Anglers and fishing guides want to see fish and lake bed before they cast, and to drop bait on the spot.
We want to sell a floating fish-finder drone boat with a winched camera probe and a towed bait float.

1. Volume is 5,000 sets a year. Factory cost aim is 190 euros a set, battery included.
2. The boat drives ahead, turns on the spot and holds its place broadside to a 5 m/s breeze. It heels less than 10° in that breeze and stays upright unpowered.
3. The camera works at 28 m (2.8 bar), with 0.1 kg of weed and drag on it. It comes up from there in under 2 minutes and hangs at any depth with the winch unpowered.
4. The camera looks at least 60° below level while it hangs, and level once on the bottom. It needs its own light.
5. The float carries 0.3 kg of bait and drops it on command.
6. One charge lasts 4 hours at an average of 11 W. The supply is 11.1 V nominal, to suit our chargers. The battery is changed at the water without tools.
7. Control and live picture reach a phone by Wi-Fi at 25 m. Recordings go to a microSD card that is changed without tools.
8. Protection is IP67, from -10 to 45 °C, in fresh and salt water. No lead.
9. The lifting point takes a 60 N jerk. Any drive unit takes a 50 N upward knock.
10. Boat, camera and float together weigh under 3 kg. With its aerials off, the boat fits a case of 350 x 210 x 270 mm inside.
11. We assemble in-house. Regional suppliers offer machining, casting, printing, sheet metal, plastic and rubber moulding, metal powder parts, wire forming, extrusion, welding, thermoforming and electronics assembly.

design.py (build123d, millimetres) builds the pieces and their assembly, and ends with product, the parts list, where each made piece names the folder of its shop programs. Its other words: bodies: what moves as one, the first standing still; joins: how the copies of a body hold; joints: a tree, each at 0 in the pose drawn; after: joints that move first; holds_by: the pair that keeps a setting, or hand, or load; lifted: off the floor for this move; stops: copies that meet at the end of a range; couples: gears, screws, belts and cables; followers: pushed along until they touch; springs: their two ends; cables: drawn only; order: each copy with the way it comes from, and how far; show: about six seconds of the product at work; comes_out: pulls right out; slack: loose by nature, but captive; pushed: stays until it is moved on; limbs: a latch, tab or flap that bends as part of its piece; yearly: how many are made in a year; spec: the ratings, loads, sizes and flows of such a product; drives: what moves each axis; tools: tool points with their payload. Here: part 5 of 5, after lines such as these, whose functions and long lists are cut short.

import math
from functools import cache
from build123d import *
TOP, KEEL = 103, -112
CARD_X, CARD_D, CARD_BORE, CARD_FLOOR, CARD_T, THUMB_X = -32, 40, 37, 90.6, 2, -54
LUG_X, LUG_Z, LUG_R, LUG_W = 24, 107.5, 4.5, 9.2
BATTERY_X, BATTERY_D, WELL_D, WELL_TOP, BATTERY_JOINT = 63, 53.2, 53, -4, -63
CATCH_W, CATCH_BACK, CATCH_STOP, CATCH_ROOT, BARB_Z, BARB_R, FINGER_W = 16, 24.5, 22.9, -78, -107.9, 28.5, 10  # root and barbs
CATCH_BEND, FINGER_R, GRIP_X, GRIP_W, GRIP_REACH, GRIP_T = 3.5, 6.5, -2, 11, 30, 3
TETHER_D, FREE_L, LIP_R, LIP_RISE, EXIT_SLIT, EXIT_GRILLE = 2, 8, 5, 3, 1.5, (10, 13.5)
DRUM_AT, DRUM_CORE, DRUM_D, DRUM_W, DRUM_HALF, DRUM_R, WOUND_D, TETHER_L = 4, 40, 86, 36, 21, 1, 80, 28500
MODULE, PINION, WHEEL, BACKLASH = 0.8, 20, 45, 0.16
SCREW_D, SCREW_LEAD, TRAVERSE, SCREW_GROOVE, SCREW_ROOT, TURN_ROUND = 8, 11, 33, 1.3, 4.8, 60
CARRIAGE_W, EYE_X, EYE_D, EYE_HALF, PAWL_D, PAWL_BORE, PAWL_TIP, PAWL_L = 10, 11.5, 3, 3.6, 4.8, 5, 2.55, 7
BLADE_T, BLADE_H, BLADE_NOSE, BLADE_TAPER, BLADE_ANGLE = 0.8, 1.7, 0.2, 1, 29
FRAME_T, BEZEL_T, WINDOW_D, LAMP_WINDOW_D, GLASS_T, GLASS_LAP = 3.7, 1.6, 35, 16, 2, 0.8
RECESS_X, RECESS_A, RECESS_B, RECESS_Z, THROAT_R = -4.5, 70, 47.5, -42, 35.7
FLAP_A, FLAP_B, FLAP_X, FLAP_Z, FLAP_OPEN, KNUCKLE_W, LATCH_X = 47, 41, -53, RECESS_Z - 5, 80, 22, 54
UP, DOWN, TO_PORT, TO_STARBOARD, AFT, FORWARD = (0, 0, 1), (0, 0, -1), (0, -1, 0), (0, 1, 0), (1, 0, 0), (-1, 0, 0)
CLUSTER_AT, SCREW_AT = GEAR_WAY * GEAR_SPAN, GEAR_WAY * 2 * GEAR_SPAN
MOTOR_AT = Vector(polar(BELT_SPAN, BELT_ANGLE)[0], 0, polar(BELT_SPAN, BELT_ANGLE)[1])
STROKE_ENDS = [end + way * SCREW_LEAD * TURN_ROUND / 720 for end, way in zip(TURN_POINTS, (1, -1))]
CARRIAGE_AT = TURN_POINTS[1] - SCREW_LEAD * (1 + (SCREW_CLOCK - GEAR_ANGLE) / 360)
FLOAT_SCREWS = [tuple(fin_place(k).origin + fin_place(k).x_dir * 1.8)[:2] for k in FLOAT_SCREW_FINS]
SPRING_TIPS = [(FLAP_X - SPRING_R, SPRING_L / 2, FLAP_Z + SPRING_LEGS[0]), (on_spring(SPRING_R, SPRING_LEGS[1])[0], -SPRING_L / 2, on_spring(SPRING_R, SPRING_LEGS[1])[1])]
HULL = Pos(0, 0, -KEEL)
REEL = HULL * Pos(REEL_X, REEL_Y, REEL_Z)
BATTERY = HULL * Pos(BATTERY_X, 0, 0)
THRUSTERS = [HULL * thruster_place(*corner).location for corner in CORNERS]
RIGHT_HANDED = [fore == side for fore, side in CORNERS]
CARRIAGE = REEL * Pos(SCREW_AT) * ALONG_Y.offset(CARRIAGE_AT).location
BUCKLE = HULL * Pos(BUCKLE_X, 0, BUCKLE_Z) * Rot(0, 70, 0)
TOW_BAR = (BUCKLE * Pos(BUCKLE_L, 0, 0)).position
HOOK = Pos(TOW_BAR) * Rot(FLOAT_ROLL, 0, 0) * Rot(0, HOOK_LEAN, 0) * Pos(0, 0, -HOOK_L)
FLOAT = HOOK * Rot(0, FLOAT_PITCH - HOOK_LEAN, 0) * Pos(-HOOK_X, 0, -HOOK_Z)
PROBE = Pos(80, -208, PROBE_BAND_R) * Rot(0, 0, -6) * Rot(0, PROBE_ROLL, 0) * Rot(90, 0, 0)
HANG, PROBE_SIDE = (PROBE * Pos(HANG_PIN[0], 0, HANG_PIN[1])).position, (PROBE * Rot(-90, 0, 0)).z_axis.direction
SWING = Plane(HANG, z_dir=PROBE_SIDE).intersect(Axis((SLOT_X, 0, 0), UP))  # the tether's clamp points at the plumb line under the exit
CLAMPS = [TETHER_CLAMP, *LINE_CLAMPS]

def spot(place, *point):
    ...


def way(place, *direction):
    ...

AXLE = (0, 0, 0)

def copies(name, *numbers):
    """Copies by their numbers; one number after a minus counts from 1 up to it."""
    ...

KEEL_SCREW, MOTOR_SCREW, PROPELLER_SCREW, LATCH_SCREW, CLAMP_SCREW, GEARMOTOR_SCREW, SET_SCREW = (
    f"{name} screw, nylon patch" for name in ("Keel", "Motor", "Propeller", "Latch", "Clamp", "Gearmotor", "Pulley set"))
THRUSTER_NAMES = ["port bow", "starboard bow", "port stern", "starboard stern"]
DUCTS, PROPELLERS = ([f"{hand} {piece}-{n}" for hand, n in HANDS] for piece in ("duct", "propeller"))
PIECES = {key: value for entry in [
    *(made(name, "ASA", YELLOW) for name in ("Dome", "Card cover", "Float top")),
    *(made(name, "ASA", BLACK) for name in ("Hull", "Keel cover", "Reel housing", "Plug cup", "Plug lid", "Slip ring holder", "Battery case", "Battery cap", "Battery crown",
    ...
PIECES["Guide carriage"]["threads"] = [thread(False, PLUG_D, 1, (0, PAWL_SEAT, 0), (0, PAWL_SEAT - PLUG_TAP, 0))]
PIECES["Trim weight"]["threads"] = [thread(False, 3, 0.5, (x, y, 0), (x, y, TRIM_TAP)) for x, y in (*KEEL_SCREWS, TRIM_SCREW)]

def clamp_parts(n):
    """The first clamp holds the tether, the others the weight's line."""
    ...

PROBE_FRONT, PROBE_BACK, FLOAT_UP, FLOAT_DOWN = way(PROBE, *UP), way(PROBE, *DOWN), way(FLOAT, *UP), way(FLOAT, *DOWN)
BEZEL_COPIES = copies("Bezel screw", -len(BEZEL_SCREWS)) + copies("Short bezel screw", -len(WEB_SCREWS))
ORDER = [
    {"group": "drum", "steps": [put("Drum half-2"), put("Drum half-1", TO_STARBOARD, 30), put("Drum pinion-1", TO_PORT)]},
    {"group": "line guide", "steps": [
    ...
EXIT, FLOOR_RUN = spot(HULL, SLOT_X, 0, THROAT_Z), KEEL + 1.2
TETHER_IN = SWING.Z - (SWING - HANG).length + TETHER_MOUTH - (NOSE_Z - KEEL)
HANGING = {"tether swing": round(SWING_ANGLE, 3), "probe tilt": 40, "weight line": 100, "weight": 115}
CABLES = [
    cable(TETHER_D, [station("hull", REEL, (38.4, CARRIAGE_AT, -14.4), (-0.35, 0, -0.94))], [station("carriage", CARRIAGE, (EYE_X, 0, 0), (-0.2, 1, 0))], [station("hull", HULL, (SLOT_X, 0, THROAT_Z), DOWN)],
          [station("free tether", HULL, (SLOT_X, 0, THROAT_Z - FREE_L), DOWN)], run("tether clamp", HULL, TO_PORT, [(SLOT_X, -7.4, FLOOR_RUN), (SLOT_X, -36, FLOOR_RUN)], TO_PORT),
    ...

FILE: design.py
def driving(*spells):
    """Where each propeller stands after so many spells of three turns."""
    return {f"{name} thruster": 1080 * count * (1 if right else -1) for name, count, right in zip(THRUSTER_NAMES, spells, RIGHT_HANDED)}


product = {
    "name": "Floating fish-finder drone boat with winched camera probe and towed bait float",
    "yearly": 5000,
    "pieces": PIECES,

    "bodies": {
        "hull": ["Hull-1"],
        **{f"{name} propeller": [PROPELLERS[k], f"Thruster rotor-{k + 1}", f"Rotor clip-{k + 1}", f"{PROPELLER_SCREW}-{k + 1}", *copies("Thruster bearing inner ring", 2 * k + 1, 2 * k + 2)]
           for k, name in enumerate(THRUSTER_NAMES)},
        "drum": ["Reel shaft-1", *copies("Drum half", -2), "Wound tether-1", "Drum pinion-1", "Drive bearing inner ring-1", "Hollow end bearing inner ring-1", "Shaft clip-1", "Drive clip-1",
                 "Shaft potting-1", "Plug cup-1", "Tether plug-1", "Plug lid-1", "Slip ring rotor-1", "Pulley-1", f"{SET_SCREW}-1"],
        "gearmotor shaft": ["Gearmotor shaft-1", "Pulley-2", f"{SET_SCREW}-2"],
        "cluster gear": ["Cluster gear-1"],
        "diamond screw": ["Diamond screw-1", "Screw gear-1"],
        "carriage": ["Guide carriage-1", "Pawl plug-1"],
        "pawl": ["Guide pawl-1"],
        "free tether": ["Free tether-1"],
        "tether clamp": [*clamp_parts(1), "Tether anchor-1"],
        "probe": ["Probe body-1", "Trim strip-1", "Window frame-1", "Probe bezel-1", "Probe O-ring-1", "Light seal-1", *BEZEL_COPIES, "Lens O-ring-1", "Lens window-1", "Lamp O-ring-1", "Lamp window-1",
                  "Camera module-1", "Link board-1", "Lamp board-1", *copies("Probe board screw", -6), "Depth sensor-1", "M8 socket-3", "Socket nut-3", "M8 plug-3",
                  *copies("Release pin", -2), *copies("Pull ring", -2)],
        "weight line": clamp_parts(2) + clamp_parts(3),
        "weight": ["Weight jacket-1", "Weight core-1", "Weight lid-1", *copies("Weight screw", -3), "Weight pin-1", "Weight pin clip-1"],
        "battery": ["Battery cap-1", "Battery case-1", "Battery crown-1", "Battery O-ring-1", "Small vent membrane-2", *copies("Cell", -3), *copies("Cell holder", -2), *copies("Cell pad", -3),
                    "Protection board-1", "Battery socket-1"],
        "thumb screw": ["Thumb screw-1"],
        "card cover": ["Card cover-1", "Card cover O-ring-1"],
        "handle": ["Shackle-1", "Shackle pin-1", "Lifting loop-1", "Ferrule-1"],
        "buckle": ["Tow buckle-1", "Buckle pin-1"],
        "hook": ["Tow hook-1"],
        "float": ["Float bottom-1", "Float top-1", "Hook pin-1", *copies("Float screw", -len(FLOAT_SCREWS)), "Hinge block-1", "Flap pin-1", "Flap spring-1", *copies("Hinge screw", -2), "Latch servo-1",
                  "Servo O-ring-1", *copies("Servo screw", -2), "M8 socket-2", "Socket nut-2", "M8 plug-2", "Small vent membrane-3"],
        "flap": ["Bait flap-1", "Striker plate-1", *copies("Striker screw", -2)],
        "latch": ["Bait latch-1", "Servo shaft-1", f"{LATCH_SCREW}-1"],
    },
    "joins": [
        *([name, "Hull-1", "glue"] for name in ("Battery plug-1", "Small vent membrane-1")), ["Vent membrane-1", "Reel housing-1", "glue"], ["Small vent membrane-2", "Battery crown-1", "glue"],
        *([f"Lead potting-{k + 1}", duct, "glue"] for k, duct in enumerate(DUCTS)), ["Socket cap-1", "Dome-1", "press"], ["Bay seal-1", "Reel housing-1", "press"],
        *(["Breather tube-1", name, "press"] for name in ("Dome-1", "Reel housing-1")),  # stretched over barbed hose tails
        ["Thumb screw insert-1", "Dome-1", "press"],  # it is melted in
        *([name, "Dome-1", "glue"] for name in ("Bow lens-1", "Bow lamp-1", "GPS module-1")),
        ["Ferrule-1", "Lifting loop-1", "crimp"], ["Lifting loop-1", "Shackle-1", "tie"],  # the cord is threaded through the shackle and closed by the ferrule
        *([f"Thruster bearing outer ring-{m}", f"Thruster stator-{(m + 1) // 2}", "press"] for m in range(1, 9)),
        *([f"Thruster bearing inner ring-{m}", f"Thruster rotor-{(m + 1) // 2}", "glue"] for m in range(1, 9)),  # anaerobic retaining compound on a sliding fit
        *([f"Rotor clip-{n}", f"Thruster rotor-{n}", "snap"] for n in range(1, 5)), *([name, "Reel shaft-1", "snap"] for name in ("Shaft clip-1", "Drive clip-1")),
        ["Weight pin clip-1", "Weight pin-1", "snap"],
        *([name, "Reel housing-1", "press"] for name in ("Drive seal-1", "Hollow end seal-1", "Drive bearing outer ring-1", "Hollow end bearing outer ring-1")),
        *([name, "Reel shaft-1", "press"] for name in ("Drive bearing inner ring-1", "Hollow end bearing inner ring-1")), ["Drum pinion-1", "Drum half-2", "glue"],
        *([name, "Reel shaft-1", "glue"] for name in ("Plug cup-1", "Shaft potting-1")), ["Tether plug-1", "Plug cup-1", "glue"],
        ["Plug lid-1", "Slip ring rotor-1", "glue"], ["Slip ring stator-1", "Slip ring holder-1", "glue"],
        ["Gear stud-1", "Reel cheek-1", "press"], *(["Guide rod-1", name, "press"] for name in ("Reel cheek-1", "Drum guard-1")),
        ["Drum half-1", "Drum half-2", "weld"], *(["Battery case-1", name, "weld"] for name in ("Battery cap-1", "Battery crown-1")), ["Battery cap-1", "Keel cover-1", "snap"],
        ["Battery socket-1", "Battery crown-1", "glue"],
        *([f"Cell pad-{n}", f"Cell-{n}", "glue"] for n in (1, 2, 3)),
        *([name, "Protection board-1", "solder"] for name in [*copies("Cell", -3), "Battery socket-1"]),  # the cells by way of spot-welded nickel tabs
        *([name, "Probe body-1", "glue"] for name in ("Depth sensor-1", "Trim strip-1")),
        *([f"Release pin-{n}", "Probe body-1", "snap"] for n in (1, 2)), *([f"Pull ring-{n}", f"Release pin-{n}", "linked"] for n in (1, 2)), ["Weight core-1", "Weight jacket-1", "glue"],
        ["Tether anchor-1", "Tether clamp half-1", "glue"], ["Light seal-1", "Window frame-1", "glue"], ["Small vent membrane-3", "Float top-1", "glue"],
        ["Buckle pin-1", "Tow buckle-1", "press"], ["Tow hook-1", "Tow buckle-1", "snap"], ["Hook pin-1", "Float bottom-1", "press"], ["Flap pin-1", "Hinge block-1", "press"],
        ["Float top-1", "Float bottom-1", "glue"],  # polyurethane sealant in the grooves at rim and throat; the screws carry the load
    ],
    "joints": [
        *({"name": f"{name} thruster", "type": "hinge", "on": "hull", "moves": f"{name} propeller", "at": spot(place, 0, 0, 0), "axis": way(place, *UP)} for name, place in zip(THRUSTER_NAMES, THRUSTERS)),
        *({"name": name, "type": "hinge", "on": "hull", "moves": body, "at": spot(REEL, *at), "axis": TO_STARBOARD}
          for name, body, at in (("reel", "drum", AXLE), ("gearmotor", "gearmotor shaft", MOTOR_AT), ("cluster", "cluster gear", CLUSTER_AT), ("level wind", "diamond screw", SCREW_AT))),
        {"name": "line guide", "type": "slide", "on": "hull", "moves": "carriage", "at": spot(CARRIAGE, 0, 0, 0), "axis": TO_STARBOARD, "range": [round(end - CARRIAGE_AT, 2) for end in STROKE_ENDS]},
        {"name": "pawl", "type": "hinge", "on": "carriage", "moves": "pawl", "at": spot(CARRIAGE, 0, PAWL_TIP + PAWL_L / 2, 0), "axis": DOWN, "range": [-2 * BLADE_ANGLE, 0]},
        {"name": "tether", "type": "cord", "on": "hull", "moves": "free tether", "at": EXIT, "axis": DOWN, "range": [round(TETHER_IN, 2), TETHER_L + round(TETHER_IN, 2)], "after": HANGING, "lifted": True},
        {"name": "tether swing", "type": "hinge", "on": "free tether", "moves": "tether clamp", "at": spot(Location(), *SWING), "axis": way(Location(), *(SWING - HANG).cross(Vector(UP)).normalized()), "slack": True},
        *({"name": name, "type": "hinge", "on": on, "moves": moves, "at": spot(place, 0, 0, 0), "axis": way(place, *TO_STARBOARD), "slack": True}
          for name, on, moves, place in zip(("probe tilt", "weight line", "weight"), ("tether clamp", "probe", "weight line"), ("probe", "weight line", "weight"), CLAMPS)),
        {"name": "battery", "type": "slide", "on": "hull", "moves": "battery", "at": spot(BATTERY, 0, 0, BATTERY_JOINT), "axis": DOWN, "range": [0, 120], "after": {"battery catch": CATCH_BEND},
         "comes_out": True, "lifted": True, "holds_by": ["Battery O-ring-1", "Hull-1"]},
        {"name": "thumb screw", "type": "screw", "on": "hull", "moves": "thumb screw", "at": spot(HULL, THUMB_X, 0, TOP), "axis": UP, "pitch": 0.4, "range": [0, 4680], "comes_out": True},
        {"name": "card cover", "type": "slide", "on": "hull", "moves": "card cover", "at": spot(HULL, CARD_X, 0, TOP), "axis": UP, "range": [0, 8],
         "after": {"handle": 60, "thumb screw": 4680}, "comes_out": True, "holds_by": ["Thumb screw-1", "Card cover-1"]},
        {"name": "handle", "type": "hinge", "on": "hull", "moves": "handle", "at": spot(HULL, LUG_X, 0, LUG_Z), "axis": TO_STARBOARD, "slack": True},
        {"name": "buckle", "type": "hinge", "on": "hull", "moves": "buckle", "at": spot(BUCKLE, 0, 0, 0), "axis": TO_STARBOARD, "slack": True},
        {"name": "hook", "type": "ball", "on": "buckle", "moves": "hook", "at": list(TOW_BAR), "axis": UP, "slack": True},
        {"name": "float pitch", "type": "hinge", "on": "hook", "moves": "float", "at": spot(HOOK, 0, 0, 0), "axis": way(HOOK, *TO_STARBOARD), "slack": True},
        {"name": "bait latch", "type": "hinge", "on": "float", "moves": "latch", "at": spot(FLOAT, LATCH_X, 0, RECESS_Z), "axis": FLOAT_UP, "range": [0, 90]},
        {"name": "bait flap", "type": "hinge", "on": "float", "moves": "flap", "at": spot(FLOAT, FLAP_X, 0, FLAP_Z), "axis": way(FLOAT, *TO_STARBOARD), "range": [0, FLAP_OPEN],
         "after": {"bait latch": 90}, "lifted": True, "holds_by": ["Bait latch-1", "Striker plate-1"]},
    ],
    "limbs": [{"name": "battery catch", "of": "Battery cap-1", "box": [[-BARB_R - 1, -CATCH_W / 2 - 0.5, KEEL], [0.5 - CATCH_BACK, CATCH_W / 2 + 0.5, CATCH_ROOT]],
               "at": spot(BATTERY, -CATCH_BACK - 1, 0, CATCH_ROOT), "axis": TO_PORT, "range": [0, CATCH_BEND]}],
    "stops": [{"joint": "bait flap", "at": FLAP_OPEN, "between": ["Bait flap-1", "Float bottom-1"]}, {"joint": "tether", "at": round(TETHER_IN, 2), "between": ["Tether clamp half-1", "Cable exit frame-1"]}],
    "springs": [{"copy": "Flap spring-1", "from": ["float", spot(FLOAT, *SPRING_TIPS[0])], "to": ["flap", spot(FLOAT, *SPRING_TIPS[1])]}],
    "followers": [{"joint": "pawl", "between": ["Guide pawl-1", "Diamond screw-1"], "pushed": True}],
    "couples": [
        {"follows": "gearmotor", "drive": "reel", "between": ["Pulley-2", "Pulley-1"], "belt": "Belt-1"},
        {"follows": "cluster", "drive": "reel", "ratio": -PINION / WHEEL, "between": ["Cluster gear-1", "Drum pinion-1"]},
        {"follows": "level wind", "drive": "cluster", "ratio": -PINION / WHEEL, "between": ["Screw gear-1", "Cluster gear-1"]},
        # this holds for one stroke: at each end the groove swivels the pawl, and the carriage runs back
        {"follows": "line guide", "drive": "level wind", "ratio": -SCREW_LEAD / 360, "between": ["Guide pawl-1", "Diamond screw-1"]},
        {"follows": "tether", "drive": "reel", "ratio": math.pi * (WOUND_D + TETHER_D) / 360, "drum": "Wound tether-1"},  # on the full drum; the last layer pays out half as much
    ],
    "drives": [
        *({"joint": f"{name} thruster", "by": [f"Thruster stator-{k + 1}", f"Thruster rotor-{k + 1}"], "rated": 0.014, "peak": 0.025, "speed": 22000} for k, name in enumerate(THRUSTER_NAMES)),
        {"joint": "reel", "by": ["Reel gearmotor-1", "Gearmotor shaft-1"], "rated": 0.29, "peak": 0.83, "speed": 720},
        {"joint": "bait latch", "by": ["Latch servo-1", "Servo shaft-1"], "rated": 0.06, "peak": 0.18, "speed": 400},
    ],
    "cables": CABLES,
    "order": ORDER,
    "tools": [{"on": "Lens window-1", "at": spot(PROBE, 0, 0, FRAME_T), "payload_kg": 0.1}, {"on": "Bait flap-1", "at": spot(FLOAT, 0, 0, RECESS_Z), "payload_kg": 0.3}],
    "show": [{"move": {**driving(1, 1, 1, 1), "reel": 60, **HANGING}, "seconds": 1.6},
             {"move": {**driving(2, 0, 2, 0), "reel": 300}, "seconds": 1.6},
             {"move": {"probe tilt": 20, "bait latch": 90}, "seconds": 0.8},
             {"move": {"bait flap": FLAP_OPEN}, "seconds": 0.6},
             {"move": {**driving(3, 1, 3, 1), "reel": -30, "probe tilt": HANGING["probe tilt"]}, "seconds": 1.4}],
    "spec": {"grams": 2350, "volts": 11.1, "watts": 11, "run_hours": 4, "ip": 67, "celsius": [-10, 45],
             "loads": [{"in": "Probe body-1", "bar": 2.8}, {"on": "Shackle-1", "newtons": 60, "way": UP}, {"on": DUCTS[0], "newtons": 50, "way": UP}]},
}
